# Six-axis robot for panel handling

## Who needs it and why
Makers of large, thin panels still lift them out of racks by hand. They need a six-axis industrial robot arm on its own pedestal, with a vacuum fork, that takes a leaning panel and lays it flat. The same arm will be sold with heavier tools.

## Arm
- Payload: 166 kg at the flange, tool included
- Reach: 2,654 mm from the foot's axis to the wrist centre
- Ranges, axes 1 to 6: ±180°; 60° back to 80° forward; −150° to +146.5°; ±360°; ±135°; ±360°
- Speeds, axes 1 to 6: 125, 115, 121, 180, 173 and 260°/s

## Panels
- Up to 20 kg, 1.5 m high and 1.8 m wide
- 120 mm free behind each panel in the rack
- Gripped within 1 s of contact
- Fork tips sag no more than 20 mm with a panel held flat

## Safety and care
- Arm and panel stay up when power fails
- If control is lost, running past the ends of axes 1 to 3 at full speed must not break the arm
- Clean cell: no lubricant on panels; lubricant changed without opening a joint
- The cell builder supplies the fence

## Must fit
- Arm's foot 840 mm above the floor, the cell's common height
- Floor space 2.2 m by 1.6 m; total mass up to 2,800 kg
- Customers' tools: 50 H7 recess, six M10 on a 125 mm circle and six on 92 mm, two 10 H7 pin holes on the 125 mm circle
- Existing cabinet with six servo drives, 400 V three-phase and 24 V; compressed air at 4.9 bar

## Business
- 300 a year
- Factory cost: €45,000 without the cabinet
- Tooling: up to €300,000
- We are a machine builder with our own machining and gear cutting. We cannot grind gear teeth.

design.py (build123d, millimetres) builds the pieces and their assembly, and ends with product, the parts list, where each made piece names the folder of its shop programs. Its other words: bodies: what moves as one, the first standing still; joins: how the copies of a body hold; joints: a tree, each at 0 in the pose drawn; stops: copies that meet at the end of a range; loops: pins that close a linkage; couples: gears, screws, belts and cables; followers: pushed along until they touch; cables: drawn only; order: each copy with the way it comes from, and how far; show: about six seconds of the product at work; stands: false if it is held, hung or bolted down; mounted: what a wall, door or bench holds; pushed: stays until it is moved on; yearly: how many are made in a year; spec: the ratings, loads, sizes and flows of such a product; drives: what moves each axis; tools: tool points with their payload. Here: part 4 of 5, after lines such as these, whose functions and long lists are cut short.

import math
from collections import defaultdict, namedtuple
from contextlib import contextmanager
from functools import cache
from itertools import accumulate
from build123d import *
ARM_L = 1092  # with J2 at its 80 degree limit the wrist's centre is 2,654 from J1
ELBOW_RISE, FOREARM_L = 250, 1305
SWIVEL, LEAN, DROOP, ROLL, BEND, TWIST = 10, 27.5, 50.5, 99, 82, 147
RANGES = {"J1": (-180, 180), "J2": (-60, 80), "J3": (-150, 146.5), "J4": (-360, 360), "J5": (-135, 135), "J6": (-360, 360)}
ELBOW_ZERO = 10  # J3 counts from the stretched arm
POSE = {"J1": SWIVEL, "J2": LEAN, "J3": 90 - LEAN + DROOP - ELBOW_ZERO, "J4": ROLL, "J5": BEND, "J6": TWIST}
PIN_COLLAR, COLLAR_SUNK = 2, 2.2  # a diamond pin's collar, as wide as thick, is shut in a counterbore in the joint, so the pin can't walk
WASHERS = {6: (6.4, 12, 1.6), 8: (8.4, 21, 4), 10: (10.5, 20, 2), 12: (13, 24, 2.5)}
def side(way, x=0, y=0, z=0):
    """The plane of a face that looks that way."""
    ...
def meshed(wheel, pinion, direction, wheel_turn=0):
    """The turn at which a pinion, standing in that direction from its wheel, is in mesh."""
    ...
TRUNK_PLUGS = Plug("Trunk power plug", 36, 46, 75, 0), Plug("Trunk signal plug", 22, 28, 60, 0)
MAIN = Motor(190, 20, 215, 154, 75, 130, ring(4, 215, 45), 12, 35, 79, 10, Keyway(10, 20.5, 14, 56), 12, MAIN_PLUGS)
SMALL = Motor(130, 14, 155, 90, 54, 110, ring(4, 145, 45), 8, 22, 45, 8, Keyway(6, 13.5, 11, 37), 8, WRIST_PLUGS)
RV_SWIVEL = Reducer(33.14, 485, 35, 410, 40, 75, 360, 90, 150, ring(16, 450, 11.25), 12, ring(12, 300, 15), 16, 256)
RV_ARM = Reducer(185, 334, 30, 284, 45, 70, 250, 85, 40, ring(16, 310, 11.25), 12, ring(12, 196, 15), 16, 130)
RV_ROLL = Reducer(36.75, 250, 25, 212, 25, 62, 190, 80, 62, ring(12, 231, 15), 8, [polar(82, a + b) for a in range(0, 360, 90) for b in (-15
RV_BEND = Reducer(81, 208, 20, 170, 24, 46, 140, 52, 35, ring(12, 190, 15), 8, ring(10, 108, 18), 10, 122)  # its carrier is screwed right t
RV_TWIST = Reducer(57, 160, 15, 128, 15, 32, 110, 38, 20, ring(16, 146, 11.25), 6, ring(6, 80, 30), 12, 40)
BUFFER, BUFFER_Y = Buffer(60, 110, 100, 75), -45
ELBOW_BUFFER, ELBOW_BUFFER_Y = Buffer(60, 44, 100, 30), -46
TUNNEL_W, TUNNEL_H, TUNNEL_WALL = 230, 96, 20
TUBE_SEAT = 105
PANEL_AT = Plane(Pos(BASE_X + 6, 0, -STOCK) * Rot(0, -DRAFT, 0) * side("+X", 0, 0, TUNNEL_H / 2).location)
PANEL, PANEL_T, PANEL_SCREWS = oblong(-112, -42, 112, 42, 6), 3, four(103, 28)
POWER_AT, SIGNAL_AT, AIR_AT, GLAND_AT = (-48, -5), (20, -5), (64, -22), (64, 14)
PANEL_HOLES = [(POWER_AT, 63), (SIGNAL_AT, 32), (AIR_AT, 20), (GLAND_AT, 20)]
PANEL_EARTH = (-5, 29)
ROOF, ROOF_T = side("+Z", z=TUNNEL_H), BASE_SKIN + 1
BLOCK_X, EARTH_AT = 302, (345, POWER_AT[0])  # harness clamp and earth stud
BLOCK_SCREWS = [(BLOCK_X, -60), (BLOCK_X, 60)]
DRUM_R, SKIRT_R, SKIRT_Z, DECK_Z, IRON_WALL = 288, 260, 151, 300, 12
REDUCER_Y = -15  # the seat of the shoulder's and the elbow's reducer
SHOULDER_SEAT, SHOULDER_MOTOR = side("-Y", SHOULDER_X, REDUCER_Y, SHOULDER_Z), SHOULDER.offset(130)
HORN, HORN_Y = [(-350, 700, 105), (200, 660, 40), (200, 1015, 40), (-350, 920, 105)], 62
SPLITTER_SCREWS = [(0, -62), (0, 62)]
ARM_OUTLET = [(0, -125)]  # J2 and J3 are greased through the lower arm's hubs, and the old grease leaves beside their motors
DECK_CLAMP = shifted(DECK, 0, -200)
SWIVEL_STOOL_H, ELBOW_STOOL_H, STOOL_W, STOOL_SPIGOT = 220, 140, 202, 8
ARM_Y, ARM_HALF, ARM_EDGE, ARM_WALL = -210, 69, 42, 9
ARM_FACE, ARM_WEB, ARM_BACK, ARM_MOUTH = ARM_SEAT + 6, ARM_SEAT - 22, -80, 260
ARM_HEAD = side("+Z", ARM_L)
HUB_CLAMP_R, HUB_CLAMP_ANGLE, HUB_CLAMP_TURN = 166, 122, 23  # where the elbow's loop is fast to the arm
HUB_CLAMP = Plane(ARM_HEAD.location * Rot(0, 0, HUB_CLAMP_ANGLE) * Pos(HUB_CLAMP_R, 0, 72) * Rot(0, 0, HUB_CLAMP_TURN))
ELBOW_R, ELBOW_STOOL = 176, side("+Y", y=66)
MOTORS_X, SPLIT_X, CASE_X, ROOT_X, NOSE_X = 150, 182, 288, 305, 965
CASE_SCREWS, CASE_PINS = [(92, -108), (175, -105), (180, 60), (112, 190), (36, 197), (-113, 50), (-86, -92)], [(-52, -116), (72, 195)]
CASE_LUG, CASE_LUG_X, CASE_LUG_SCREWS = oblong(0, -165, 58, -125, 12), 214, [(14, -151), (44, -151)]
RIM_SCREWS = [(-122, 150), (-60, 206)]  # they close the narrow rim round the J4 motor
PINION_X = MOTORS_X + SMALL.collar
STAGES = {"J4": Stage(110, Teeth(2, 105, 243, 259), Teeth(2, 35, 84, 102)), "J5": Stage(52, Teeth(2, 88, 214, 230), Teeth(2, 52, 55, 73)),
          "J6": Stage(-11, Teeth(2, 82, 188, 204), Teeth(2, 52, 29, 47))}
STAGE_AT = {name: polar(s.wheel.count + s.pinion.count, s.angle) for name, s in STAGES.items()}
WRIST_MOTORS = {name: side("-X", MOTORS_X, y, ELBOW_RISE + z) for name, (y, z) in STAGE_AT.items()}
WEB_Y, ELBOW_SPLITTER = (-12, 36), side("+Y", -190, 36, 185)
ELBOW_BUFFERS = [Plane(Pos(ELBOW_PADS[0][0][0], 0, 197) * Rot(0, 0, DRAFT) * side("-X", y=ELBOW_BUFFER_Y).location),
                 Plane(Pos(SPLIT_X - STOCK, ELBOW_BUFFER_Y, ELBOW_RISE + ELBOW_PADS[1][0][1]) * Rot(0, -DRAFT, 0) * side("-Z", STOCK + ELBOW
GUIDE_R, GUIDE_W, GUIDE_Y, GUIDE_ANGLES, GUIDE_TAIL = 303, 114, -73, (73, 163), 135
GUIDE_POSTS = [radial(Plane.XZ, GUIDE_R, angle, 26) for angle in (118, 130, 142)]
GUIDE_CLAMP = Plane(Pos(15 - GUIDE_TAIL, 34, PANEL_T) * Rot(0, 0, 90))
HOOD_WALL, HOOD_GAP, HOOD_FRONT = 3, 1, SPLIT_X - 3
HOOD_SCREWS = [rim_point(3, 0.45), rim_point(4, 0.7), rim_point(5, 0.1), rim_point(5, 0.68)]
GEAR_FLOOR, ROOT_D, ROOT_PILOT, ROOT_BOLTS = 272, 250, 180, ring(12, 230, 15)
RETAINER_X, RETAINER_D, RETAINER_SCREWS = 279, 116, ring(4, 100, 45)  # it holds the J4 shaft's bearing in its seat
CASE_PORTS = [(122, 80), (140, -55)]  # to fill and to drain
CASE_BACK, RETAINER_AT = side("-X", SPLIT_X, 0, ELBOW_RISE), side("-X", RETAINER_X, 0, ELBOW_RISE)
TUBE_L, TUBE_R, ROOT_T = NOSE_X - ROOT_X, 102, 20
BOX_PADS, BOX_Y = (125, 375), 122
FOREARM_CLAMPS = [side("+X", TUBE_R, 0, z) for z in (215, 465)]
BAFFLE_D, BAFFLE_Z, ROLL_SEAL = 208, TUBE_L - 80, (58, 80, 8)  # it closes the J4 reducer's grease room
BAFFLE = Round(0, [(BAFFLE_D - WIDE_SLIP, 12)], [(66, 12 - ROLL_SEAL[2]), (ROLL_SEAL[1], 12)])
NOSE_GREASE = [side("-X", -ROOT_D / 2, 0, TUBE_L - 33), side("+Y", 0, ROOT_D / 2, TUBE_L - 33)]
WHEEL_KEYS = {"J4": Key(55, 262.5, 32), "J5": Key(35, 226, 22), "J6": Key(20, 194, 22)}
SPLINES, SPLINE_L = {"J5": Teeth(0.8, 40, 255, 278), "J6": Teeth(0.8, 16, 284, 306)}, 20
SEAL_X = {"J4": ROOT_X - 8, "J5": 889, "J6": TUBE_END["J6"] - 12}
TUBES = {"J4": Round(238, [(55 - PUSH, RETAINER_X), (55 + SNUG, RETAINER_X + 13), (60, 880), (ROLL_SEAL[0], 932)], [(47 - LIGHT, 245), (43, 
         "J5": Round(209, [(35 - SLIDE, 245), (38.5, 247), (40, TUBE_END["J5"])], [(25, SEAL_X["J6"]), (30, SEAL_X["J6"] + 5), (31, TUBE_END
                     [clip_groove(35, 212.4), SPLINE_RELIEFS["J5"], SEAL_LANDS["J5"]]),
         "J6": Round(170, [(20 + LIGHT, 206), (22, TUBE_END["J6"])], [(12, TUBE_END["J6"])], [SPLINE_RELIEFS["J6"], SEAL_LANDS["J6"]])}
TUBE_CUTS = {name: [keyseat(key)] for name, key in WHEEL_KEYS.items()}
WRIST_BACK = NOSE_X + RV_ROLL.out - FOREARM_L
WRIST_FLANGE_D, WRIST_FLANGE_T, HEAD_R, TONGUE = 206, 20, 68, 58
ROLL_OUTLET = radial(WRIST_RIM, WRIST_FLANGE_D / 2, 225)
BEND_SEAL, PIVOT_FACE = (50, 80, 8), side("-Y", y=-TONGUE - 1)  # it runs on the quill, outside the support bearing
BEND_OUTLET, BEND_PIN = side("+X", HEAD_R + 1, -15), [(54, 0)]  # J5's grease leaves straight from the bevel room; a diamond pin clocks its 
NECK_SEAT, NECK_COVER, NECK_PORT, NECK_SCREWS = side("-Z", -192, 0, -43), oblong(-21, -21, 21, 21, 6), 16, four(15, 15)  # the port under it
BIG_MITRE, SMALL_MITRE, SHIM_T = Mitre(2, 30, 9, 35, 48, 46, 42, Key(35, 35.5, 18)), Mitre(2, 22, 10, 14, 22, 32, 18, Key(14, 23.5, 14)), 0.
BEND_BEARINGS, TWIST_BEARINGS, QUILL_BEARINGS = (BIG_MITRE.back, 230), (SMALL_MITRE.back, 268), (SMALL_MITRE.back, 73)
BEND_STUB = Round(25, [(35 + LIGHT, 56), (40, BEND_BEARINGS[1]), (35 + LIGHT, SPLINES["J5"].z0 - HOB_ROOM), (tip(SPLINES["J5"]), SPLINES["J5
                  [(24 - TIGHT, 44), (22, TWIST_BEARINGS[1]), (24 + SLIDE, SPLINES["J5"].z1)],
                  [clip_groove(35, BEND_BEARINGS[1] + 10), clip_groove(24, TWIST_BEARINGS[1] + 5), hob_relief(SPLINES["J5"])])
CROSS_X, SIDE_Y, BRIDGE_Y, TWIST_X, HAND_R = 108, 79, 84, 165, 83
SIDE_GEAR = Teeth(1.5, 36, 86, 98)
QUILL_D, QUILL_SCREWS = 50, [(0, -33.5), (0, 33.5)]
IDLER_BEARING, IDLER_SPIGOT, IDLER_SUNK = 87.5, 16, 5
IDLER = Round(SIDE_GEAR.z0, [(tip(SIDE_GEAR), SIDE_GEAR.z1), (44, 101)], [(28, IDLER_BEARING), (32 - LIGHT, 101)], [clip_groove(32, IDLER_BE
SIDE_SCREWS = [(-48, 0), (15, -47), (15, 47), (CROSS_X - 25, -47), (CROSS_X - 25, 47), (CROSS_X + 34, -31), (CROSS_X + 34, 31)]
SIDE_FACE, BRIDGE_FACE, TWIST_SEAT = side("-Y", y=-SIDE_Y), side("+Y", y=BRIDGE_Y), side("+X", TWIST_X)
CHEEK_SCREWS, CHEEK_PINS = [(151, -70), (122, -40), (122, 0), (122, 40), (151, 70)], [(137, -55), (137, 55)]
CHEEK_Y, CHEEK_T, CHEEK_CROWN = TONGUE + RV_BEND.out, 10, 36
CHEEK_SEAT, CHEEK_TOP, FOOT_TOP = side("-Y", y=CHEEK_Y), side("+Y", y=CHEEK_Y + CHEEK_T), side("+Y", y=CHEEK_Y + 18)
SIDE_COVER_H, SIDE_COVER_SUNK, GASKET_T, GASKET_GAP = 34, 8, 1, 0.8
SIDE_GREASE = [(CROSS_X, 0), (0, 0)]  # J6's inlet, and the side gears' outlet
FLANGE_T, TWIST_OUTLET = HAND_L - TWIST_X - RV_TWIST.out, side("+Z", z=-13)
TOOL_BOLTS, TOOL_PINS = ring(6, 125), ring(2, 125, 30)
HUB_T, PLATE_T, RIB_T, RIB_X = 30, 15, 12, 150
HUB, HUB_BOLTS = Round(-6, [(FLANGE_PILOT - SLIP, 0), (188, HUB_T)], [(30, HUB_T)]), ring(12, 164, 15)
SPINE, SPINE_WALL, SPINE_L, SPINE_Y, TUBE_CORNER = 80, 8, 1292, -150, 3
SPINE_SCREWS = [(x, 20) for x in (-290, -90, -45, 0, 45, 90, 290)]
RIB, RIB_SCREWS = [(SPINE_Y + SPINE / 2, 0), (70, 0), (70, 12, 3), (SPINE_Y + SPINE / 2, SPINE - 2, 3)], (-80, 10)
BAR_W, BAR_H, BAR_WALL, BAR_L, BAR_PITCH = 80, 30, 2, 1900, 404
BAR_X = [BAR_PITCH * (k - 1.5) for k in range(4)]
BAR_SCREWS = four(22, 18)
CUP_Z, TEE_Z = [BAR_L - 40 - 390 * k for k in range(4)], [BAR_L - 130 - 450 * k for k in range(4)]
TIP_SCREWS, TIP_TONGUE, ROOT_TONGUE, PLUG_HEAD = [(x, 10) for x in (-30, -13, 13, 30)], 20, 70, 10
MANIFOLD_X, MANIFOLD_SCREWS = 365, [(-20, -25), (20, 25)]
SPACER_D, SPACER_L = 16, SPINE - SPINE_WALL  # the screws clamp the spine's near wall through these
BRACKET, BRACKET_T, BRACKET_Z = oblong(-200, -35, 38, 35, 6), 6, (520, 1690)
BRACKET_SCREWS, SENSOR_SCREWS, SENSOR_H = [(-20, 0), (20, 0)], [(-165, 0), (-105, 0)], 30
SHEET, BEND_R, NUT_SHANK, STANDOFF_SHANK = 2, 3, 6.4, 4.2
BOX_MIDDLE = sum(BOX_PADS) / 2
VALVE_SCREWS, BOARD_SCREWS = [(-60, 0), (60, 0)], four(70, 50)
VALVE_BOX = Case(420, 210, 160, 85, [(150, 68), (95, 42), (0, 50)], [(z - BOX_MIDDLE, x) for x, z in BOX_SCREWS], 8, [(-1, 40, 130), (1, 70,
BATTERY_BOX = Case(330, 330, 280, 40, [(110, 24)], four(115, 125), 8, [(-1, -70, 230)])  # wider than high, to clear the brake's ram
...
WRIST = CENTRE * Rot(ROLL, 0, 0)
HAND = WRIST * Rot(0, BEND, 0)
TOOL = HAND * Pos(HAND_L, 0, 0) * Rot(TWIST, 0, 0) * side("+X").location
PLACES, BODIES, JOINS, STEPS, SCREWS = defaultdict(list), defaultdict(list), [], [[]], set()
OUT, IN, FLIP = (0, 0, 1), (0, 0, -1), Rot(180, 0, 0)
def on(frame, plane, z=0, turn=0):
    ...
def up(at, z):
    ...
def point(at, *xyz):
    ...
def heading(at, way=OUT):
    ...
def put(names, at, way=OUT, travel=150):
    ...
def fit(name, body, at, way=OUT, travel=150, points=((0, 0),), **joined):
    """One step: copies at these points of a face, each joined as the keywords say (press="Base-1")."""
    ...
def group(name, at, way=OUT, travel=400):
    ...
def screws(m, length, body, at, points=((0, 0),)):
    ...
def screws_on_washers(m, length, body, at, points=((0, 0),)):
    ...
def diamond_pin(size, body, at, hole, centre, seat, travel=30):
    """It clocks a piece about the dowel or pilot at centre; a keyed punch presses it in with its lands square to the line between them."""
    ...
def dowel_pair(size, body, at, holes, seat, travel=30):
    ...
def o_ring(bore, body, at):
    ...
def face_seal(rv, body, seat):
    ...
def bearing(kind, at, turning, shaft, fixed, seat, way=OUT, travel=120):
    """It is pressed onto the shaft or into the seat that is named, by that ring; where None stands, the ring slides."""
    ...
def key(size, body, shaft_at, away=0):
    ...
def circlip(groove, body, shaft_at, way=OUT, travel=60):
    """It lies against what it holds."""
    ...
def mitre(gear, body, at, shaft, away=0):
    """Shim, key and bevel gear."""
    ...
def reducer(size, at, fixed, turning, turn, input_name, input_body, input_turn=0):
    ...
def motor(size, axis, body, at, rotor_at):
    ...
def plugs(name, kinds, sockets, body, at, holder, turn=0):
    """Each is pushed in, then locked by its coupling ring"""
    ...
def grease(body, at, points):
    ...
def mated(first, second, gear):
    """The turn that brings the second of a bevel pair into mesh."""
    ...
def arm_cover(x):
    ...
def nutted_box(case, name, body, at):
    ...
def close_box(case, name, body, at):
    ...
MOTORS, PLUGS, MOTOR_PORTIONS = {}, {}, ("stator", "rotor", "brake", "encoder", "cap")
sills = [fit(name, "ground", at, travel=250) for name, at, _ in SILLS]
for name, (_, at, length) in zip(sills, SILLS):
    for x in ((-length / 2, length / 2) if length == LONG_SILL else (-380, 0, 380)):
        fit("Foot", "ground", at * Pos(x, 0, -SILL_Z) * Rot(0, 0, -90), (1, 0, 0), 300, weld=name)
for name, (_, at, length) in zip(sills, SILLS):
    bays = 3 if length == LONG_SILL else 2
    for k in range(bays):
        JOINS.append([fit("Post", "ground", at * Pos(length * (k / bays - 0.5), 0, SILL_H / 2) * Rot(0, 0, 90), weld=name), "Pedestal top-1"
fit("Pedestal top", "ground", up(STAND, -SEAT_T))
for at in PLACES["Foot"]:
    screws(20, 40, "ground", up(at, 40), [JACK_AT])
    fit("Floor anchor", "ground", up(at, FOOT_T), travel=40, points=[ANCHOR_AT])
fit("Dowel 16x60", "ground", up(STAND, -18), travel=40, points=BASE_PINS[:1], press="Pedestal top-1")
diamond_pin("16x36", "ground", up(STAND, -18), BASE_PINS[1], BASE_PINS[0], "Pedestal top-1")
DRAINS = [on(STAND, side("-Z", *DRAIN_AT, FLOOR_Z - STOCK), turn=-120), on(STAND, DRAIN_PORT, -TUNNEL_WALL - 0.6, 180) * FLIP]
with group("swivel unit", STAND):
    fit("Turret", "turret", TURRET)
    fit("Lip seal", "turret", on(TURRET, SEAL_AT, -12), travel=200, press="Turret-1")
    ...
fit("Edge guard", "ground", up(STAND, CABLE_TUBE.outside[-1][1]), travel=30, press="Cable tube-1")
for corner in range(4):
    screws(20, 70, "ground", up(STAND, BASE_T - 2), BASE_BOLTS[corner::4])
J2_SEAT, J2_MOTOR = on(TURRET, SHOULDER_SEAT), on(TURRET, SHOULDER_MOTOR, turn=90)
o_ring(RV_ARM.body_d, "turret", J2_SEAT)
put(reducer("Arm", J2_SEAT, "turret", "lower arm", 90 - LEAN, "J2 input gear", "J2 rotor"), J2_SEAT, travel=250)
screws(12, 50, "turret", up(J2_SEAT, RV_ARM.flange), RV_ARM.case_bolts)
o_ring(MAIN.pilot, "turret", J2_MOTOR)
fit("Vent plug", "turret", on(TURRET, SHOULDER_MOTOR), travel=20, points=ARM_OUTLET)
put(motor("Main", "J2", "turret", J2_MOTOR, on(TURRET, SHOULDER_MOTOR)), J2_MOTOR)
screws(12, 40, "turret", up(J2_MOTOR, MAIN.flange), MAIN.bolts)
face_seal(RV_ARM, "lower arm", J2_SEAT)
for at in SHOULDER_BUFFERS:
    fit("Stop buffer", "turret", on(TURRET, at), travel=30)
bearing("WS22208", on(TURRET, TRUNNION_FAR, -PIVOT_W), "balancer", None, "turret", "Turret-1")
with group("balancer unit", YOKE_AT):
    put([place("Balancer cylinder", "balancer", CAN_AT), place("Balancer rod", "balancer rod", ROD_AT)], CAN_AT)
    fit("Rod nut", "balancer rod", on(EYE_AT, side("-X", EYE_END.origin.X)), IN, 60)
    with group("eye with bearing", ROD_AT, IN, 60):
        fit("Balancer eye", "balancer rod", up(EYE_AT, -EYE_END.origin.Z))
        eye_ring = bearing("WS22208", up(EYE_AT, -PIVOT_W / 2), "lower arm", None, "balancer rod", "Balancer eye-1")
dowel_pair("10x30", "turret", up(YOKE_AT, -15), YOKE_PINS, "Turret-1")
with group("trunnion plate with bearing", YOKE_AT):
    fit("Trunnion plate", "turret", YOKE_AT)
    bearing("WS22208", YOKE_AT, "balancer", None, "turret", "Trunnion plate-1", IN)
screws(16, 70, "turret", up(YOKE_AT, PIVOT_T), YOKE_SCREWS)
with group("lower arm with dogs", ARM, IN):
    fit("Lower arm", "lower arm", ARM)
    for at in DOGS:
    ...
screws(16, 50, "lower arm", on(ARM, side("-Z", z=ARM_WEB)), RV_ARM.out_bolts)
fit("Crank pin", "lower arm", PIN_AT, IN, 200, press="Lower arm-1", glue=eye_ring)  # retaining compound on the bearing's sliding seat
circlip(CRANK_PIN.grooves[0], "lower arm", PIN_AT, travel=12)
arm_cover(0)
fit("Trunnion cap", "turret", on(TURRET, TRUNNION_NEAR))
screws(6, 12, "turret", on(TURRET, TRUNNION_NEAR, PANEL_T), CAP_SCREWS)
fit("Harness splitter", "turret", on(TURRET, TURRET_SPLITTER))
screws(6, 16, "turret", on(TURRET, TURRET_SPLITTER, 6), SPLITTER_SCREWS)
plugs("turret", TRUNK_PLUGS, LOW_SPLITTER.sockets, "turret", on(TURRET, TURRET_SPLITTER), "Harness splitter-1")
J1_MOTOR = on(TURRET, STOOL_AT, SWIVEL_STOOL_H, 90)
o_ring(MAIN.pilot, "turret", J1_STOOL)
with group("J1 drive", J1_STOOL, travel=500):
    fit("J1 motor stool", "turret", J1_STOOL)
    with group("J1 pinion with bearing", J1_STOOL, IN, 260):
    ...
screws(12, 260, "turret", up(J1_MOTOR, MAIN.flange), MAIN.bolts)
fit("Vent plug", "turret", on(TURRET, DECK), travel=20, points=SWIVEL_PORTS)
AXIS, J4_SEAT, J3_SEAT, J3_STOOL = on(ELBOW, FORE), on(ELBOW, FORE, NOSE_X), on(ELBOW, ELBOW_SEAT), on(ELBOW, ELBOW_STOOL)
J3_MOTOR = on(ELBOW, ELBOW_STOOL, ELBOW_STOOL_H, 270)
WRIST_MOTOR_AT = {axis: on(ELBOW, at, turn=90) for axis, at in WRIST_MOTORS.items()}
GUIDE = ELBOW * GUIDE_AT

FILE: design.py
with group("upper arm", J3_STOOL):
    fit("Gear case", "forearm", ELBOW)
    with group("J4 shaft with bearings", AXIS, IN, 800):
        fit("J4 drive shaft", "J4 shaft", AXIS)
        bearing("6911", up(AXIS, RETAINER_X), "J4 shaft", "J4 drive shaft-1", "forearm", None, IN)
        bearing("6807", up(AXIS, TUBES["J4"].start), "J5 shaft", None, "J4 shaft", "J4 drive shaft-1", IN)
    fit("Bearing retainer", "forearm", on(ELBOW, RETAINER_AT))
    screws(5, 12, "forearm", on(ELBOW, RETAINER_AT, PANEL_T), RETAINER_SCREWS)
    for axis, body, seat in (("J4", "forearm", "Gear case-1"), ("J5", "J4 shaft", "J4 drive shaft-1"), ("J6", "J5 shaft", "J5 drive shaft-1")):
        if axis in SPLINES:
            fit(f"{axis} drive shaft", f"{axis} shaft", AXIS, travel=1100)
        fit(f"{axis} tube seal", body, up(AXIS, SEAL_X[axis]), travel=700, press=seat)
        key(WHEEL_KEYS[axis], f"{axis} shaft", AXIS, -120)
        fit(f"{axis} gear", f"{axis} shaft", AXIS, IN)
        if axis != "J6":
            circlip(TUBES[axis].grooves[0], f"{axis} shaft", AXIS, IN, 80)
    fit("Sealing cap", "J6 shaft", up(AXIS, TUBES["J6"].start + 1), IN, 20, press="J6 drive shaft-1")
    bearing("6004", up(AXIS, TUBES["J6"].start), "J6 shaft", "J6 drive shaft-1", "forearm", None, IN)
    fit("Forearm", "forearm", up(AXIS, ROOT_X), travel=950)
    for quarter in range(4):
        screws_on_washers(10, 40, "forearm", up(AXIS, ROOT_X + ROOT_T), ROOT_BOLTS[3 * quarter:3 * quarter + 3])
    with group("baffle with seal", AXIS):
        fit("Grease baffle", "forearm", up(AXIS, ROOT_X + BAFFLE_Z), glue="Forearm-1")
        fit("J4 lip seal", "forearm", up(AXIS, ROOT_X + BAFFLE_Z + BAFFLE.inside[0][1]), travel=20, press="Grease baffle-1")
    for name, at in zip(("Grease nipple", "Vent plug"), NOSE_GREASE):
        fit(name, "forearm", on(up(AXIS, ROOT_X), at), travel=20)
    o_ring(RV_ROLL.body_d, "forearm", J4_SEAT)
    put(reducer("J4", J4_SEAT, "forearm", "wrist", ROLL, "J4 input sleeve", "J4 shaft"), J4_SEAT, travel=330)
    screws(8, 45, "forearm", up(J4_SEAT, RV_ROLL.flange), RV_ROLL.case_bolts)
    fit("Vent plug", "forearm", up(AXIS, CASE_X), travel=20, points=CASE_PORTS)
    with group("elbow", AXIS, IN):  # its joint with the gear case is metal to metal, with liquid gasket
        fit("Elbow housing", "forearm", ELBOW)
        dowel_pair("8x24", "forearm", up(AXIS, SPLIT_X - 12), CASE_PINS, "Elbow housing-1")
    screws_on_washers(10, 55, "forearm", up(AXIS, MOTORS_X) * FLIP, [(y, -z) for y, z in CASE_SCREWS])
    screws_on_washers(10, 55, "forearm", up(AXIS, CASE_LUG_X), CASE_LUG_SCREWS)
    screws_on_washers(6, 45, "forearm", up(AXIS, MOTORS_X) * FLIP, [(y, -z) for y, z in RIM_SCREWS])
    for (axis, stage), length in zip(STAGES.items(), (80, 50, 25)):
        pinion_at = AXIS * Pos(*STAGE_AT[axis], PINION_X) * Rot(0, 0, meshed(stage.wheel, stage.pinion, stage.angle))
        o_ring(SMALL.pilot, "forearm", WRIST_MOTOR_AT[axis])
        with group(f"{axis} drive", AXIS, IN):
            put(motor("Wrist", axis, "forearm", WRIST_MOTOR_AT[axis], up(pinion_at * FLIP, SMALL.collar)), AXIS)
            fit(f"{axis} pinion", f"{axis} rotor", pinion_at)
            screws(8, length, f"{axis} rotor", up(pinion_at, stage.pinion.z1))
        screws(8, 30, "forearm", up(WRIST_MOTOR_AT[axis], SMALL.flange), SMALL.bolts)
    o_ring(RV_ARM.body_d, "forearm", J3_SEAT)
    with group("J3 gearing", J3_SEAT):
        put(reducer("Arm", J3_SEAT, "forearm", "lower arm", 90 - LEAN + DROOP, "J3 input gear", "J3 rotor"), J3_SEAT)
        bearing("6011", up(J3_STOOL, -STOOL_SPIGOT), "J3 rotor", "J3 input gear-1", "forearm", None, travel=160)
    screws(12, 55, "forearm", up(J3_SEAT, RV_ARM.flange), RV_ARM.case_bolts)
    face_seal(RV_ARM, "lower arm", J3_SEAT)
    o_ring(MAIN.pilot, "forearm", J3_STOOL)
    fit("J3 motor stool", "forearm", J3_STOOL, travel=400)
    o_ring(MAIN.pilot, "forearm", J3_MOTOR)
    put(motor("Main", "J3", "forearm", J3_MOTOR, up(J3_STOOL, ELBOW_STOOL_H)), J3_MOTOR)
    screws(12, 180, "forearm", up(J3_MOTOR, MAIN.flange), MAIN.bolts)
    fit("Vent plug", "forearm", J3_STOOL, travel=20, points=ARM_OUTLET)
    for at in ELBOW_BUFFERS:
        fit("Elbow buffer", "forearm", on(ELBOW, at), travel=20)
    with group("guide with clamp", J3_SEAT):
        fit("Harness guide", "forearm", GUIDE)
        fit("Loop clamp", "forearm", on(GUIDE, GUIDE_CLAMP), travel=30)
        fit("Nut M8", "forearm", on(GUIDE, GUIDE_CLAMP, -PANEL_T) * FLIP, travel=20)
    for at in GUIDE_POSTS:
        screws(6, 12, "forearm", on(ELBOW, at, PANEL_T))
screws(16, 50, "lower arm", on(ARM, side("-Z", ARM_L, 0, ARM_WEB)), RV_ARM.out_bolts)
arm_cover(ARM_L)

# The wrist's splines slide into the ends of the drive shafts.
BACKWARD, J5_SEAT, J6_SEAT = on(CENTRE, side("-X")), on(HAND, CHEEK_SEAT), on(HAND, TWIST_SEAT)
J5_TURN, PIVOT_TURN = mated(BACKWARD, on(HAND, side("+Y")), BIG_MITRE), mated(BACKWARD, on(HAND, side("-Y")), SMALL_MITRE)
IDLER_TURN = meshed(SIDE_GEAR, SIDE_GEAR, 0, PIVOT_TURN)
PIVOT_AT, IDLER_AT = on(HAND, side("-Y"), turn=PIVOT_TURN), on(HAND, side("-Y", CROSS_X / 2), turn=IDLER_TURN)
CROSS_AT = on(HAND, side("-Y", CROSS_X), turn=meshed(SIDE_GEAR, SIDE_GEAR, 0, IDLER_TURN))
J6_TURN = mated(CROSS_AT, on(HAND, side("+X", CROSS_X)), SMALL_MITRE)
face_seal(RV_ROLL, "wrist", J4_SEAT)
with group("wrist housing with shafts", AXIS):
    fit("Wrist housing", "wrist", WRIST)
    with group("input cartridge", BACKWARD):
        fit("Bearing sleeve", "wrist", BACKWARD, press="Wrist housing-1")
        with group("J5 bevel shaft with bearing", BACKWARD):
            fit("J5 bevel shaft", "J5 shaft", BACKWARD)
            bearing("6907", up(BACKWARD, BEND_BEARINGS[1]), "J5 shaft", "J5 bevel shaft-1", "wrist", None)
            circlip(BEND_STUB.grooves[0], "J5 shaft", BACKWARD)
        bearing("6907", up(BACKWARD, BEND_BEARINGS[0]), "J5 shaft", "J5 bevel shaft-1", "wrist", None, IN)
        mitre(BIG_MITRE, "J5 shaft", BACKWARD, "J5 bevel shaft-1")
        with group("J6 bevel shaft with bearing", BACKWARD):
            fit("J6 bevel shaft", "J6 shaft", BACKWARD)
            bearing("6802", up(BACKWARD, TWIST_BEARINGS[1]), "J6 shaft", "J6 bevel shaft-1", "J5 shaft", None)
        circlip(BEND_STUB.grooves[1], "J5 shaft", BACKWARD)
        # A needle cup takes its size from its seat; one flat punch drives it in together with its inner ring.
        bearing("HK1812", up(BACKWARD, TWIST_BEARINGS[0]), "J6 shaft", "J6 bevel shaft-1", "J5 shaft", "J5 bevel shaft-1", IN)
        mitre(SMALL_MITRE, "J6 shaft", BACKWARD, "J6 bevel shaft-1", -30)
    bearing("6010", on(WRIST, PIVOT_FACE, -BEND_SEAL[2] - 16), "hand", None, "wrist", "Wrist housing-1")
    fit("J5 lip seal", "wrist", on(WRIST, PIVOT_FACE, -BEND_SEAL[2]), travel=20, press="Wrist housing-1")
    diamond_pin("10x30", "wrist", on(WRIST, side("+Y"), TONGUE - COLLAR_SUNK - 15), BEND_PIN[0], (0, 0), "Wrist housing-1")
    fit("Flush plug", "wrist", on(WRIST, BEND_OUTLET), travel=20)
    o_ring(NECK_PORT + 2, "wrist", on(WRIST, NECK_SEAT))  # it bears on its rebate's outer wall
    fit("Neck cover", "wrist", on(WRIST, NECK_SEAT), travel=40)
    screws(4, 10, "wrist", on(WRIST, NECK_SEAT, PANEL_T), NECK_SCREWS)
    fit("Vent plug", "wrist", on(WRIST, ROLL_OUTLET), travel=20)
screws_on_washers(10, 40, "wrist", on(WRIST, side("+X"), WRIST_BACK + WRIST_FLANGE_T), RV_ROLL.out_bolts)
face_seal(RV_BEND, "wrist", J5_SEAT)
with group("J5 gearing", J5_SEAT, IN):
    put(reducer("J5", J5_SEAT, "hand", "wrist", BEND, "J5 input gear", "J5 input", -J5_TURN), J5_SEAT)
    mitre(BIG_MITRE, "J5 input", on(HAND, side("+Y"), turn=J5_TURN), "J5 input gear-1")
screws(10, 80, "wrist", on(WRIST, side("+Y"), CHEEK_Y + RV_BEND.back - 12), RV_BEND.out_bolts)
fit("Wrist body", "hand", HAND, (0, -1, 0), 250)
o_ring(QUILL_D, "hand", on(HAND, SIDE_FACE))
for body, at, x in (("J6 pivot shaft", PIVOT_AT, 0), ("J6 cross shaft", CROSS_AT, CROSS_X)):
    quill_at = on(HAND, side("-Y", x))
    with group(f"{body} in its quill", at):
        shaft = fit("Gear shaft", body, at)
        bearing("6202", up(at, QUILL_BEARINGS[1]), body, shaft, "hand", None, IN)
        fit("Quill", "hand", quill_at, IN)
        bearing("6202", up(at, QUILL_BEARINGS[0]), body, shaft, "hand", None, IN)
        mitre(SMALL_MITRE, body, at, shaft)
    screws(4, 12, "hand", up(quill_at, 84), QUILL_SCREWS)
fit("Idler pin", "hand", IDLER_AT)
with group("idler", IDLER_AT):
    fit("Idler gear", "J6 idler", IDLER_AT)
    bearing("6002", up(IDLER_AT, IDLER_BEARING), "hand", None, "J6 idler", "Idler gear-1")
    circlip(IDLER.grooves[0], "J6 idler", IDLER_AT)
screws_on_washers(8, 40, "hand", up(IDLER_AT, IDLER.grooves[0].z))
fit("Wrist gasket", "hand", on(HAND, SIDE_FACE, (GASKET_GAP - GASKET_T) / 2))
fit("Wrist cover", "hand", on(HAND, SIDE_FACE, GASKET_GAP))
screws(4, 35, "hand", on(HAND, SIDE_FACE, GASKET_GAP + SIDE_COVER_H - SIDE_COVER_SUNK), SIDE_SCREWS)
dowel_pair("12x35", "hand", on(HAND, BRIDGE_FACE, -17.5), CHEEK_PINS, "Wrist body-1", 100)
with group("cheek with seal", J5_SEAT, IN, 150):
    fit("Wrist cheek", "hand", HAND)
    o_ring(RV_BEND.body_d, "hand", J5_SEAT)
screws(8, 25, "hand", on(HAND, CHEEK_TOP), RV_BEND.case_bolts)
screws_on_washers(12, 70, "hand", on(HAND, FOOT_TOP), CHEEK_SCREWS)
fit("Grease nipple", "hand", on(HAND, side("+Y"), CHEEK_Y + CHEEK_CROWN), travel=20)
grease("hand", on(HAND, SIDE_FACE, GASKET_GAP + SIDE_COVER_H), SIDE_GREASE)
o_ring(RV_TWIST.body_d, "hand", J6_SEAT)
with group("J6 gearing", J6_SEAT):
    put(reducer("J6", J6_SEAT, "hand", "tool", TWIST, "J6 input gear", "J6 input", J6_TURN), J6_SEAT)
    bearing("16006", up(J6_SEAT, -25), "J6 input", "J6 input gear-1", "hand", None, IN)
    mitre(SMALL_MITRE, "J6 input", on(HAND, side("+X", CROSS_X), turn=J6_TURN), "J6 input gear-1")
screws(6, 30, "hand", up(J6_SEAT, RV_TWIST.flange), RV_TWIST.case_bolts)
face_seal(RV_TWIST, "tool", J6_SEAT)
fit("Tool flange", "tool", TOOL)
screws(12, 25, "tool", up(TOOL, -13), RV_TWIST.out_bolts)
fit("Vent plug", "tool", on(TOOL, TWIST_OUTLET), travel=30)

# The fork
PLATE_AT, SPINE_AT = up(TOOL, HUB_T), TOOL * Pos(0, SPINE_Y, HUB_T + PLATE_T + SPINE / 2)
BARS, MANIFOLD_AT = [SPINE_AT * Pos(x, -SPINE / 2 - BAR_H / 2, -SPINE / 2) for x in BAR_X], SPINE_AT * Pos(MANIFOLD_X, 0, SPINE / 2)
fit("Dowel 10x30", "tool", up(TOOL, -12), travel=30, points=TOOL_PINS[:1], press="Tool flange-1")
fit("Fork hub", "tool", TOOL)
screws(10, 30, "tool", up(TOOL, HUB_T - 12), TOOL_BOLTS)
with group("fork", TOOL):
    fit("Fork plate", "tool", PLATE_AT)
    fit("Fork spine", "tool", SPINE_AT)
    fit("Spine spacer", "tool", up(SPINE_AT, SPINE / 2 - SPACER_L), travel=90, points=SPINE_SCREWS)
    screws(8, 95, "tool", up(SPINE_AT, SPINE / 2), SPINE_SCREWS)
    for x in (-RIB_X, RIB_X):
        fit("Fork rib", "tool", on(PLATE_AT, side("+X", x - RIB_T / 2, 0, PLATE_T)), (0, 1, 0))
        screws(6, 30, "tool", PLATE_AT * FLIP, [(x, -y) for y in RIB_SCREWS])
    for way, x in (("+X", SPINE_L / 2), ("-X", -SPINE_L / 2)):
        fit("Tube cap", "tool", on(SPINE_AT, side(way, x)), travel=30, press="Fork spine-1")
    fit("Vacuum manifold", "tool", MANIFOLD_AT)
    screws(5, 30, "tool", up(MANIFOLD_AT, 22), MANIFOLD_SCREWS)
    for k, at in enumerate(BARS, 1):
        with group(f"bar {k}", at, (0, -1, 0)):
            bar = fit("Top bar" if k == 1 else "Fork bar", "tool", at)
            fit("Bar root", "tool", at * FLIP, glue=bar)
            fit("Bar tip", "tool", up(at, BAR_L), glue=bar)
            screws(4, 10, "tool", on(at, side("+Y", 0, BAR_H / 2, BAR_L)), TIP_SCREWS)
            fit("Suction cup", "tool", on(at, side("-Y", y=-BAR_H / 2)), travel=30, points=[(0, z) for z in CUP_Z])
            for name, places in (("End fitting", TEE_Z[:1]), ("Tee fitting", TEE_Z[1:])):
                fit(name, "tool", on(at, side("+Y", y=BAR_H / 2)), travel=30, points=[(0, -z) for z in places])
        screws(8, 40, "tool", on(at, side("-Y", 0, -BAR_H / 2, SPINE / 2)), BAR_SCREWS)
screws(10, 35, "tool", up(PLATE_AT, PLATE_T), HUB_BOLTS)
SENSORS = [on(BARS[0], side("+Y", 0, BAR_H / 2 + BRACKET_T, z)) for z in BRACKET_Z]
for at in SENSORS:
    fit("Rivet nut M5", "tool", up(at, -BRACKET_T), travel=20, points=BRACKET_SCREWS, crimp="Top bar-1")
    fit("Sensor bracket", "tool", up(at, -BRACKET_T), travel=40)
    screws(5, 12, "tool", at, BRACKET_SCREWS)
    fit("Edge sensor", "tool", at, travel=40)
    screws(4, 35, "tool", up(at, SENSOR_H), SENSOR_SCREWS)

# Boxes, panel and harness hardware
VALVE_AT, BATTERY_AT = ELBOW * Pos(ROOT_X + BOX_MIDDLE, 0, ELBOW_RISE + BOX_Y), STAND * Pos(*BATTERY_BOX_AT)

CLAMPS = [on(up(AXIS, ROOT_X), at) for at in FOREARM_CLAMPS]
for at in CLAMPS:
    fit("Hose clamp", "forearm", at, travel=30)
with group("valve box with nuts", VALVE_AT):
    nutted_box(VALVE_BOX, "Valve box", "forearm", VALVE_AT)
    fit("Press nut", "forearm", VALVE_AT * FLIP, travel=10, points=VALVE_SCREWS, press="Valve box-1")
screws(8, 16, "forearm", up(VALVE_AT, SHEET), VALVE_BOX.floor_holes)
fit("Vacuum ejector", "forearm", up(VALVE_AT, SHEET), travel=200)
screws(5, 12, "forearm", up(VALVE_AT, SHEET + 6), VALVE_SCREWS)
close_box(VALVE_BOX, "Valve box", "forearm", VALVE_AT)
with group("battery box with standoffs", BATTERY_AT):
    nutted_box(BATTERY_BOX, "Battery box", "ground", BATTERY_AT)
    fit("Standoff", "ground", up(BATTERY_AT, SHEET), travel=20, points=BOARD_SCREWS, press="Battery box-1")
screws(8, 16, "ground", up(BATTERY_AT, SHEET), BATTERY_BOX.floor_holes)
fit("Battery board", "ground", up(BATTERY_AT, SHEET + STANDOFF), travel=320)
screws(3, 6, "ground", up(BATTERY_AT, SHEET + STANDOFF + BOARD_T), BOARD_SCREWS)
close_box(BATTERY_BOX, "Battery box", "ground", BATTERY_AT)
fit("Trunk clamp", "ground", STAND, (1, 0, 0), 110)
screws(6, 25, "ground", on(STAND, ROOF), BLOCK_SCREWS)
fit("Earth stud", "ground", on(STAND, ROOF), travel=30, points=[EARTH_AT])
PANEL_FACE = on(STAND, PANEL_AT, PANEL_T)
with group("panel", PANEL_FACE, travel=60):
    fit("Connector panel", "ground", on(STAND, PANEL_AT))
    fit("Panel earth stud", "ground", PANEL_FACE, travel=30, points=[PANEL_EARTH], press="Connector panel-1")
    for name, (at, d) in zip(("Power socket", "Signal socket", "Air coupling", "Box gland"), PANEL_HOLES):
        fit(name, "ground", PANEL_FACE * Pos(*at), travel=30)
        fit(f"Gland nut {d}", "ground", on(STAND, PANEL_AT) * Pos(*at) * FLIP, travel=20)
screws(6, 12, "ground", PANEL_FACE, PANEL_SCREWS)
fit("Harness clamp", "turret", on(TURRET, DECK_CLAMP), travel=30)
fit("Elbow splitter", "forearm", on(ELBOW, ELBOW_SPLITTER))
screws(6, 16, "forearm", on(ELBOW, ELBOW_SPLITTER, 6), SPLITTER_SCREWS)
plugs("elbow", TRUNK_PLUGS, HIGH_SPLITTER.sockets, "forearm", on(ELBOW, ELBOW_SPLITTER), "Elbow splitter-1")
for axis, body, at, turn_ in (("J1", "turret", J1_MOTOR, 180), ("J2", "turret", J2_MOTOR, 180), ("J3", "forearm", J3_MOTOR, 150)):
    plugs(axis, MAIN.plugs, motor_sockets(MAIN), body, at, MOTORS[axis][-1], turn_)
for axis, at in WRIST_MOTOR_AT.items():
    plugs(axis, SMALL.plugs, motor_sockets(SMALL), "forearm", at, MOTORS[axis][-1])
fit("Motor hood", "forearm", ELBOW, (0, 0, 1), 320)
for at in HOOD_SCREWS:
    screws(5, 12, "forearm", on(ELBOW, at, HOOD_GAP + HOOD_WALL - 0.15))


# ================================================================ harness and hoses
def stretch(body, frame, *corners):
    """A part of a cable that lies still on one body: straight legs with their corners well rounded."""
    corners = [Vector(point(frame, *c)) if isinstance(c, tuple) else Vector(c) for c in corners]
    legs = [b - a for a, b in zip(corners, corners[1:])]
    room = [leg.length * (0.95 if k in (0, len(legs) - 1) else 0.49) for k, leg in enumerate(legs)]
    stations = [(corners[0], legs[0])]
    for k, corner in enumerate(corners[1:-1]):
        ease = min(room[k], room[k + 1], 150)
        stations += [(corner - legs[k].normalized() * ease, legs[k]), (corner + legs[k + 1].normalized() * ease, legs[k + 1])]
    return [[body, [round(v, 1) for v in at], [round(v, 3) for v in leg.normalized()]] for at, leg in [*stations, (corners[-1], legs[-1])]]


def cable(d, finish, *stretches):
    """Between two stretches it hangs free."""
    CABLES.append({"d": d, "finish": finish, "through": sum(stretches, [])})


def into(name, k, lead):
    """The straight way into the power plug (0) or the signal plug (1) of a motor or splitter."""
    plug, at = PLUGS[name][k]
    return [point(at, 0, reach, plug.rise) if plug.rise else point(at, 0, 0, reach) for reach in (plug.length + lead, plug.length)]


def wound(body, frame, radius, first, last, z=0):
    """A part of a cable that lies on a circle about the frame's axis."""
    steps, way = math.ceil(abs(last - first) / 45), math.copysign(1, last - first)
    turns = [frame * Rot(0, 0, first + (last - first) * k / steps) for k in range(steps + 1)]
    return [[body, [round(v, 1) for v in point(at, radius, 0, z)], [round(v, 3) for v in heading(at, (0, way, 0))]] for at in turns]


def laid(spine, first, last, across, along):
    """A cable at its place in a bundle; along the bundle's spine its width turns evenly from the first direction to the last."""
    places, ways, widths = [Vector(s[1]) for s in spine], [Vector(s[2]).normalized() for s in spine], [Vector(first)]
    for before, way in zip(ways, ways[1:]):
        widths.append(widths[-1] - (before + way) * (widths[-1].dot(way) / (1 + before.dot(way))))
    runs = [0, *accumulate((b - a).length for a, b in zip(places, places[1:]))]
    twist = math.degrees(math.atan2(ways[-1].cross(widths[-1]).dot(Vector(last)), widths[-1].dot(Vector(last)))) / runs[-1]
    frames = [Plane(at, width, way).location * Rot(0, 0, twist * run) for at, width, way, run in zip(places, widths, ways, runs)]
    return [[body, [round(v, 2) for v in point(frame, along, across)], way] for (body, _, way), frame in zip(spine, frames)]


def from_panel(trunk):
    """From the back of a socket, under the base's floor and up into the cable tube."""
    inner, (x, y) = [point(PANEL_FACE, *trunk.panel, -BULKHEAD_L - length) for length in (0, 150)], trunk.tube
    return stretch("ground", STAND, *inner, (x + 130, y, 24), (x, y, 24), (x, y, 105))


def out_of_tube(x, y, height):
    return [point(STAND, x, y, z) for z in (DECK_Z + 10, height)]


CABLES, SHEATH, ORANGE, EARTH = [], "black rubber", "#d9772b plastic", "#a9c838 plastic"
CLAMP_Z = DECK_Z + clamp_rise(50)

# Every trunk is drawn in from the base, plug first, through the cable tube and the lower arm's ports; its clamps and grommets are then closed round it.
# Power and signal trunks of J1 and J2, to the turret's splitter
for k, trunk in enumerate(LOW_TRUNKS):
    cable(trunk.cables[0][0], SHEATH, from_panel(trunk), stretch("turret", TURRET, *out_of_tube(*trunk.tube, 440 - 70 * k), *[(30, 140, 510)] * k, *into("turret", k, 80)))

# The cables of J3 to J6 and the air line: a loop under the shoulder, through the lower arm, out of its tip and onto its hub.
# Loosely tied, they run round the hub, turn in a U and come back inside the guide. As J3 winds them onto the hub the U rolls along
# the guide, from 74 to 175 degrees, and gives that length back. It has R 71, and its innermost cable R 64, which is 8 diameters.
LOOP_IN, LOOP_OUT, LOOP_START = 150, GUIDE_R - BUNDLE_T / 2, GUIDE_ANGLES[0] + 1
LOOP_ANGLE = LOOP_START + (POSE["J3"] - RANGES["J3"][0]) * LOOP_IN / (LOOP_IN + LOOP_OUT)
LOOP_PLANE = on(ELBOW, side("-Y", y=ARM_Y + HUB_CLAMP.origin.Z + clamp_rise(LOOP_CLAMP)))
LOOP_BEND, FAN_X, FAN_Y = LOOP_PLANE * Rot(0, 0, LOOP_ANGLE) * Pos((LOOP_IN + LOOP_OUT) / 2, 0, 0), -375, 66
TO_HUB = (stretch("turret", TURRET, *out_of_tube(0, 14, 470), (0, -150, 470), (0, -150, CLAMP_Z), (0, -340, CLAMP_Z), (-190, -300, CLAMP_Z + 20), (-170, ARM_Y, 480), (-80, ARM_Y, 490))
          + stretch("lower arm", ARM, (-245, 0, 0), (-140, 0, 0), (0, 50, 0), (400, 90, 0), (750, 50, 0), (ARM_L - 20, -50, 0), (ARM_L + 115, 0, 0),
                    *[point(on(ARM, ARM_HEAD), *at) for at in ((258, 0, 0), (258, 140, 15), (70, 212, 56))], *[point(on(ARM, HUB_CLAMP), 0, along, clamp_rise(LOOP_CLAMP)) for along in (-35, 15)]))
LOOP = (wound("lower arm", LOOP_PLANE, LOOP_IN, POSE["J3"] + 360 + ELBOW_ZERO - HUB_CLAMP_ANGLE - HUB_CLAMP_TURN, LOOP_ANGLE)
        + wound("forearm", LOOP_BEND, (LOOP_OUT - LOOP_IN) / 2, 225, 360))
FROM_GUIDE = stretch("forearm", ELBOW, *[point(on(GUIDE, GUIDE_CLAMP), 0, along, clamp_rise(LOOP_CLAMP)) for along in (-15, 85)], (FAN_X, FAN_Y, -115), (FAN_X, FAN_Y, 20))
HINGE_WAY, TUNNEL_WAY, AHEAD = heading(LOOP_PLANE), heading(STAND, (0, 1, 0)), heading(ELBOW, (1, 0, 0))
for trunk, middle, end in zip(HIGH_TRUNKS, BUNDLE, (into("elbow", 0, 86), into("elbow", 1, 90), [(FAN_X + BUNDLE[2], 84, 147), (-221, 84, 147)])):
    for d, across, along in trunk.cables:
        cable(d, SHEATH, laid(from_panel(trunk), TUNNEL_WAY, TUNNEL_WAY, across, along), laid(TO_HUB, TUNNEL_WAY, HINGE_WAY, across, middle + along),
              laid(LOOP, HINGE_WAY, HINGE_WAY, across, middle + along), laid(FROM_GUIDE, HINGE_WAY, AHEAD, across, middle + along),
              laid(stretch("forearm", ELBOW, (FAN_X + middle, FAN_Y, 50), *end), AHEAD, heading(ELBOW, IN), across, along))

# Each motor's power and brake lead, then its encoder lead
for k, (d, small_d) in enumerate(((14, 10), (8, 8))):
    top = HORN_Y + LOW_SPLITTER.height
    cable(d, SHEATH, stretch("turret", TURRET, (-28, top, 830 - 30 * k), (-28, 260 - 25 * k, 830 - 30 * k), (-28, 300, 600 - 25 * k), *into("J1", k, 80 + 55 * k)))
    cable(d, SHEATH, stretch("turret", TURRET, (0, top, 830 - 30 * k), (0, 250 - 25 * k, 830 - 30 * k), (60, 250 - 25 * k, 680 + 50 * k), *into("J2", k, 70 + 50 * k)))
    cable(d, SHEATH, stretch("forearm", ELBOW, (-205 + 28 * k, 96, 155), (-205 + 28 * k, 200, 155), *into("J3", k, 90)))
    cable(small_d, SHEATH, stretch("forearm", ELBOW, *[(-190 - 18 * k, 52, z) for z in (235, WRIST_MOTORS["J4"].origin.Z)], *into("J4", k, 61 + 38 * k)))
    cable(small_d, SHEATH, stretch("forearm", ELBOW, *[(-180 + 12 * k, 84 - 24 * k, z) for z in (235, 275)], *into("J5", k, 51 + 6 * k)))
    cable(small_d, SHEATH, stretch("forearm", ELBOW, *([(-190, 96, 224)], [(-159, 88, 222), (-146, 88, 222)])[k], *into("J6", k, 61 - 48 * k)))

# The J1 reducer's drain hose
cable(10, "clear", stretch("ground", STAND, point(DRAINS[0], 0, 5, TEE_RISE), point(DRAINS[0], 0, 75, TEE_RISE), (215, 80, 10), point(DRAINS[1], 0, 56, TEE_RISE), point(DRAINS[1], 0, 5, TEE_RISE)))

# Air and the valve's lead hang in a service loop under the elbow, then follow the forearm to the ejector
for d, k, rest in ((12, 0, [(330, 150, 440), (260, 150, 520), *[point(VALVE_AT, x, 40, z) for x, z in ((-340, 130), (-205, 130), (-20, 130), (-20, 57))]]),
                   (10, 16, [*[point(at, 0, y, clamp_rise(24)) for at, y in zip(CLAMPS, (-130, 100))], *[point(VALVE_AT, x, 70, 35) for x in (315, 50)]])):
    cable(d, ORANGE, stretch("forearm", ELBOW, (-159, 72 + k, 145), (-80, 72 + k, 145), *[(x, 120 + k, z) for x, z in ((0, 128), (122, 128), (122, 20), (135, -190), (290, -110), (350, 100))], *rest))

# Vacuum: a wide loop past the wrist to the fork's manifold, and a tube along each bar. Hoses, channels and cups hold 1.1 l, which the ejector empties in 0.6 s and blows off in 0.2.
# The ranges of J4 and J6 are the arm's own; as for any tool with a hose, the cell's soft limits hold them to half a turn each way while this fork is on.
cable(12, ORANGE, stretch("forearm", ELBOW, *[point(VALVE_AT, x, 0, 35) for x in (50, 360)], (1040, 170, 350), (1110, 150, 180)),
      stretch("tool", ELBOW, (1290, 120, -200), (1420, 130, -260), *[point(MANIFOLD_AT, 0, y, 11) for y in (190, 33)]))
for k, at in enumerate(BARS):
    way, y = math.copysign(1, BAR_X[k] - MANIFOLD_X), 20 - 12 * k
    cable(6, ORANGE, stretch("tool", MANIFOLD_AT, (30 * way, y, 11), (BAR_X[k] - MANIFOLD_X, y, 11), *[point(at, 0, BAR_H / 2 + TEE_RISE, z) for z in (220, TEE_Z[0])]))

# The edge sensors' leads follow the vacuum hose
for k, at in enumerate(SENSORS):
    s = 18 - 6 * k
    cable(5, SHEATH, stretch("forearm", ELBOW, *[point(VALVE_AT, x, -37.3 - 5.4 * k, 35) for x in (50, 370)], (1040 + s, 170, 350 + s), (1110 + s, 150, 180)),
          stretch("tool", MANIFOLD_AT, point(ELBOW, 1290 + s, 120, s / 2 - 200), point(ELBOW, 1420, 130, s - 260), (-s, 190, 11), (-40 - s, 20 + s, 11),
                  (BAR_X[0] - MANIFOLD_X - s, 20 + s, 11), point(BARS[0], -s, BAR_H / 2 + 18, 220), point(at, -s, 30, 12), point(at, -90, 30, 12)))

# Protective conductor, from the power socket to the base's stud, and on to the panel's
cable(5, EARTH, stretch("ground", STAND, point(PANEL_FACE, POWER_AT[0], POWER_AT[1] + 17, -BULKHEAD_L), (*EARTH_AT, 56), (*EARTH_AT, TUNNEL_H - EARTH_L)))
cable(4, EARTH, stretch("ground", STAND, *[(EARTH_AT[0], y, 77) for y in (EARTH_AT[1] + 4, PANEL_EARTH[0])], point(PANEL_FACE, *PANEL_EARTH, -18)))

# Battery lead, from the board to the signal socket
cable(8, SHEATH, stretch("ground", BATTERY_AT, (*BOARD_PLUG, SHEET + STANDOFF + BOARD_T), (*BOARD_PLUG, 90), (-68, -70, 230), (-265, -70, 230),
                          *[point(PANEL_FACE, u, v, z) for (u, v), z in ((GLAND_AT, 90), (GLAND_AT, -70), ((SIGNAL_AT[0] - 6, 7), -70), ((SIGNAL_AT[0] - 6, 7), -BULKHEAD_L))]))


def copies(name, piece):
    return [at * piece for at in PLACES[name]]


if __name__ == "__main__":
    assembly = Compound(children=[
        *copies("Long sill", make_long_sill()),  # Long sill
        *copies("Cross sill", make_cross_sill()),  # Cross sill
        *copies("Foot", make_foot()),  # Foot
        *copies("Post", make_post()),  # Post
        PLACES["Pedestal top"][0] * make_pedestal_top(),  # Pedestal top-1
        *copies("Screw M20x40", make_screw(20, 40)),  # Screw M20x40
        *copies("Floor anchor", make_anchor()),  # Floor anchor
        PLACES["Dowel 16x60"][0] * make_dowel(16, 60),  # Dowel 16x60-1
        PLACES["Diamond pin 16x36"][0] * make_diamond_pin(16, 36),  # Diamond pin 16x36-1
        PLACES["Turret"][0] * make_turret(),  # Turret-1
        PLACES["Lip seal"][0] * make_ring(TUBE_SEAT, 130, 12),  # Lip seal-1
        PLACES["O-ring 410"][0] * make_o_ring(410),  # O-ring 410-1
        PLACES["J1 reducer case"][0] * make_reducer(RV_SWIVEL, "case"),  # J1 reducer case-1
        PLACES["J1 reducer carrier"][0] * make_reducer(RV_SWIVEL, "carrier"),  # J1 reducer carrier-1
        PLACES["J1 input sleeve"][0] * make_reducer_input(RV_SWIVEL),  # J1 input sleeve-1
        PLACES["Centre gear"][0] * make_centre_gear(),  # Centre gear-1
        *copies("Screw M8x25", make_screw(8, 25)),  # Screw M8x25
        *copies("Screw M12x55", make_screw(12, 55)),  # Screw M12x55
        PLACES["O-ring 256"][0] * make_o_ring(256),  # O-ring 256-1
        PLACES["Base"][0] * make_base(),  # Base-1
        PLACES["Cable tube"][0] * make_cable_tube(),  # Cable tube-1
        *copies("Stop buffer", make_buffer(BUFFER)),  # Stop buffer
        PLACES["Stop slider"][0] * make_stop_slider(),  # Stop slider-1
        PLACES["Stop rod"][0] * make_stop_rod(),  # Stop rod-1
        *copies("Circlip 35", make_circlip(35)),  # Circlip 35
        *copies("Drain elbow", make_fitting("elbow", 10)),  # Drain elbow
        *copies("Vent plug", make_fitting("plug")),  # Vent plug
        *copies("Screw M16x55", make_screw(16, 55)),  # Screw M16x55
        PLACES["Edge guard"][0] * make_edge_guard(),  # Edge guard-1
        *copies("Screw M20x70", make_screw(20, 70)),  # Screw M20x70
        *copies("O-ring 284", make_o_ring(284)),  # O-ring 284
        *copies("Arm reducer case", make_reducer(RV_ARM, "case")),  # Arm reducer case
        *copies("Arm reducer carrier", make_reducer(RV_ARM, "carrier")),  # Arm reducer carrier
        PLACES["J2 input gear"][0] * make_reducer_input(RV_ARM, SHOULDER_MOTOR.origin.Y - REDUCER_Y),  # J2 input gear-1
        *copies("Screw M12x50", make_screw(12, 50)),  # Screw M12x50
        *copies("O-ring 130", make_o_ring(130)),  # O-ring 130
        *copies("Main motor stator", make_motor(MAIN, "stator")),  # Main motor stator
        *copies("Main motor rotor", make_motor(MAIN, "rotor")),  # Main motor rotor
        *copies("Main motor brake", make_motor(MAIN, "brake")),  # Main motor brake
        *copies("Main motor encoder", make_motor(MAIN, "encoder")),  # Main motor encoder
        *copies("Main motor cap", make_motor(MAIN, "cap")),  # Main motor cap
        *copies("Screw M12x40", make_screw(12, 40)),  # Screw M12x40
        PLACES["Lower arm"][0] * make_lower_arm(),  # Lower arm-1
        *copies("Stop dog", make_stop_dog()),  # Stop dog
        *copies("Loop clamp", make_clamp(LOOP_CLAMP, CLAMP_STUD + PANEL_T)),  # Loop clamp
        *copies("Grease nipple", make_fitting("nipple")),  # Grease nipple
        *copies("Core plug", make_core_plug()),  # Core plug
        *copies("Clamping grommet", make_clamping_grommet()),  # Clamping grommet
        *copies("Screw M16x50", make_screw(16, 50)),  # Screw M16x50
        PLACES["Dowel 12x35"][0] * make_dowel(12, 35),  # Dowel 12x35-1
        PLACES["Diamond pin 12x35"][0] * make_diamond_pin(12, 35),  # Diamond pin 12x35-1
        PLACES["Crank pin"][0] * make_crank_pin(),  # Crank pin-1
        *copies("Screw M10x40", make_screw(10, 40)),  # Screw M10x40
        *copies("Bearing WS22208 inner", make_bearing("WS22208", "inner")),  # Bearing WS22208 inner
        *copies("Bearing WS22208 outer", make_bearing("WS22208", "outer")),  # Bearing WS22208 outer
        PLACES["Trunnion plate"][0] * make_trunnion_plate(),  # Trunnion plate-1
        *copies("Screw M16x70", make_screw(16, 70)),  # Screw M16x70
        *copies("Screw M12x25", make_screw(12, 25)),  # Screw M12x25
        PLACES["Balancer cylinder"][0] * make_balancer_cylinder(),  # Balancer cylinder-1
        PLACES["Balancer rod"][0] * make_balancer_rod(),  # Balancer rod-1
        *copies("Screw M10x35", make_screw(10, 35)),  # Screw M10x35
        PLACES["Balancer eye"][0] * make_balancer_eye(),  # Balancer eye-1
        PLACES["Rod nut"][0] * make_nut(24, 36, 12),  # Rod nut-1
        *copies("Circlip 40", make_circlip(40)),  # Circlip 40
        PLACES["Trunnion cap"][0] * make_trunnion_cap(),  # Trunnion cap-1
        *copies("Screw M6x12", make_screw(6, 12)),  # Screw M6x12
        PLACES["Harness splitter"][0] * make_splitter(LOW_SPLITTER),  # Harness splitter-1
        *copies("Screw M6x16", make_screw(6, 16)),  # Screw M6x16
        *copies("Trunk power plug", make_plug(TRUNK_PLUGS[0])),  # Trunk power plug
        *copies("Trunk signal plug", make_plug(TRUNK_PLUGS[1])),  # Trunk signal plug
        PLACES["J1 motor stool"][0] * make_j1_motor_stool(),  # J1 motor stool-1
        PLACES["J1 pinion"][0] * make_j1_pinion(),  # J1 pinion-1
        *copies("Bearing 6011 inner", make_bearing("6011", "inner")),  # Bearing 6011 inner
        *copies("Bearing 6011 outer", make_bearing("6011", "outer")),  # Bearing 6011 outer
        PLACES["Screw M12x75"][0] * make_screw(12, 75),  # Screw M12x75-1
        *copies("Screw M12x260", make_screw(12, 260)),  # Screw M12x260
        PLACES["Gear case"][0] * make_gear_case(),  # Gear case-1
        PLACES["J4 drive shaft"][0] * make_j4_drive_shaft(),  # J4 drive shaft-1
        PLACES["Bearing 6911 inner"][0] * make_bearing("6911", "inner"),  # Bearing 6911 inner-1
        PLACES["Bearing 6911 outer"][0] * make_bearing("6911", "outer"),  # Bearing 6911 outer-1
        PLACES["Bearing 6807 inner"][0] * make_bearing("6807", "inner"),  # Bearing 6807 inner-1
        PLACES["Bearing 6807 outer"][0] * make_bearing("6807", "outer"),  # Bearing 6807 outer-1
        PLACES["Bearing retainer"][0] * make_bearing_retainer(),  # Bearing retainer-1
        *copies("Screw M5x12", make_screw(5, 12)),  # Screw M5x12
        PLACES["Key 16x32"][0] * make_key(WHEEL_KEYS["J4"]),  # Key 16x32-1
        PLACES["J4 gear"][0] * make_j4_gear(),  # J4 gear-1
        PLACES["Circlip 55"][0] * make_circlip(55),  # Circlip 55-1
        PLACES["J5 drive shaft"][0] * make_j5_drive_shaft(),  # J5 drive shaft-1
        PLACES["Key 10x22"][0] * make_key(WHEEL_KEYS["J5"]),  # Key 10x22-1
        PLACES["J5 gear"][0] * make_j5_gear(),  # J5 gear-1
        PLACES["J6 drive shaft"][0] * make_j6_drive_shaft(),  # J6 drive shaft-1
        PLACES["Key 6x22"][0] * make_key(WHEEL_KEYS["J6"]),  # Key 6x22-1
        PLACES["J6 gear"][0] * make_j6_gear(),  # J6 gear-1
        PLACES["J4 tube seal"][0] * make_tube_seal("J4"),  # J4 tube seal-1
        PLACES["J5 tube seal"][0] * make_tube_seal("J5"),  # J5 tube seal-1
        PLACES["J6 tube seal"][0] * make_tube_seal("J6"),  # J6 tube seal-1
        PLACES["Sealing cap"][0] * make_sealing_cap(),  # Sealing cap-1
        PLACES["Bearing 6004 inner"][0] * make_bearing("6004", "inner"),  # Bearing 6004 inner-1
        PLACES["Bearing 6004 outer"][0] * make_bearing("6004", "outer"),  # Bearing 6004 outer-1
        PLACES["Forearm"][0] * make_forearm(),  # Forearm-1
        *copies("Washer M10", make_ring(*WASHERS[10])),  # Washer M10
        PLACES["Grease baffle"][0] * make_grease_baffle(),  # Grease baffle-1
        PLACES["J4 lip seal"][0] * make_ring(*ROLL_SEAL),  # J4 lip seal-1
        PLACES["O-ring 212"][0] * make_o_ring(212),  # O-ring 212-1
        PLACES["J4 reducer case"][0] * make_reducer(RV_ROLL, "case"),  # J4 reducer case-1
        PLACES["J4 reducer carrier"][0] * make_reducer(RV_ROLL, "carrier"),  # J4 reducer carrier-1
        PLACES["J4 input sleeve"][0] * make_reducer_input(RV_ROLL),  # J4 input sleeve-1
        *copies("Screw M8x45", make_screw(8, 45)),  # Screw M8x45
        PLACES["Elbow housing"][0] * make_elbow_housing(),  # Elbow housing-1
        PLACES["Dowel 8x24"][0] * make_dowel(8, 24),  # Dowel 8x24-1
        PLACES["Diamond pin 8x24"][0] * make_diamond_pin(8, 24),  # Diamond pin 8x24-1
        *copies("Screw M10x55", make_screw(10, 55)),  # Screw M10x55
        *copies("Washer M6", make_ring(*WASHERS[6])),  # Washer M6
        *copies("Screw M6x45", make_screw(6, 45)),  # Screw M6x45
        *copies("O-ring 110", make_o_ring(110)),  # O-ring 110
        *copies("Wrist motor stator", make_motor(SMALL, "stator")),  # Wrist motor stator
        *copies("Wrist motor rotor", make_motor(SMALL, "rotor")),  # Wrist motor rotor
        *copies("Wrist motor brake", make_motor(SMALL, "brake")),  # Wrist motor brake
        *copies("Wrist motor encoder", make_motor(SMALL, "encoder")),  # Wrist motor encoder
        *copies("Wrist motor cap", make_motor(SMALL, "cap")),  # Wrist motor cap
        PLACES["J4 pinion"][0] * make_j4_pinion(),  # J4 pinion-1
        PLACES["Screw M8x80"][0] * make_screw(8, 80),  # Screw M8x80-1
        *copies("Screw M8x30", make_screw(8, 30)),  # Screw M8x30
        PLACES["J5 pinion"][0] * make_j5_pinion(),  # J5 pinion-1
        PLACES["Screw M8x50"][0] * make_screw(8, 50),  # Screw M8x50-1
        PLACES["J6 pinion"][0] * make_j6_pinion(),  # J6 pinion-1
        PLACES["J3 input gear"][0] * make_reducer_input(RV_ARM, ELBOW_STOOL.origin.Y + ELBOW_STOOL_H - REDUCER_Y),  # J3 input gear-1
        PLACES["J3 motor stool"][0] * make_j3_motor_stool(),  # J3 motor stool-1
        *copies("Screw M12x180", make_screw(12, 180)),  # Screw M12x180

        *copies("Elbow buffer", make_buffer(ELBOW_BUFFER)),  # Elbow buffer
        PLACES["Harness guide"][0] * make_harness_guide(),  # Harness guide-1
        PLACES["Nut M8"][0] * make_nut(8, 13, 6.8),  # Nut M8-1
        *copies("Arm cover", make_arm_cover()),  # Arm cover
        *copies("Screw M10x16", make_screw(10, 16)),  # Screw M10x16
        PLACES["Wrist housing"][0] * make_wrist_housing(),  # Wrist housing-1
        PLACES["Bearing sleeve"][0] * make_bearing_sleeve(),  # Bearing sleeve-1
        PLACES["J5 bevel shaft"][0] * make_j5_bevel_shaft(),  # J5 bevel shaft-1
        *copies("Bearing 6907 inner", make_bearing("6907", "inner")),  # Bearing 6907 inner
        *copies("Bearing 6907 outer", make_bearing("6907", "outer")),  # Bearing 6907 outer
        *copies("Shim 35", make_ring(BIG_MITRE.bore, BIG_MITRE.shim_d, SHIM_T)),  # Shim 35
        *copies("Key 10x18", make_key(BIG_MITRE.key)),  # Key 10x18
        *copies("Large mitre gear", make_mitre_gear(BIG_MITRE)),  # Large mitre gear
        PLACES["J6 bevel shaft"][0] * make_j6_bevel_shaft(),  # J6 bevel shaft-1
        PLACES["Bearing 6802 inner"][0] * make_bearing("6802", "inner"),  # Bearing 6802 inner-1
        PLACES["Bearing 6802 outer"][0] * make_bearing("6802", "outer"),  # Bearing 6802 outer-1
        PLACES["Circlip 24"][0] * make_circlip(24),  # Circlip 24-1
        PLACES["Bearing HK1812 inner"][0] * make_bearing("HK1812", "inner"),  # Bearing HK1812 inner-1
        PLACES["Bearing HK1812 outer"][0] * make_bearing("HK1812", "outer"),  # Bearing HK1812 outer-1
        *copies("Shim 14", make_ring(SMALL_MITRE.bore, SMALL_MITRE.shim_d, SHIM_T)),  # Shim 14
        *copies("Key 5x14", make_key(SMALL_MITRE.key)),  # Key 5x14
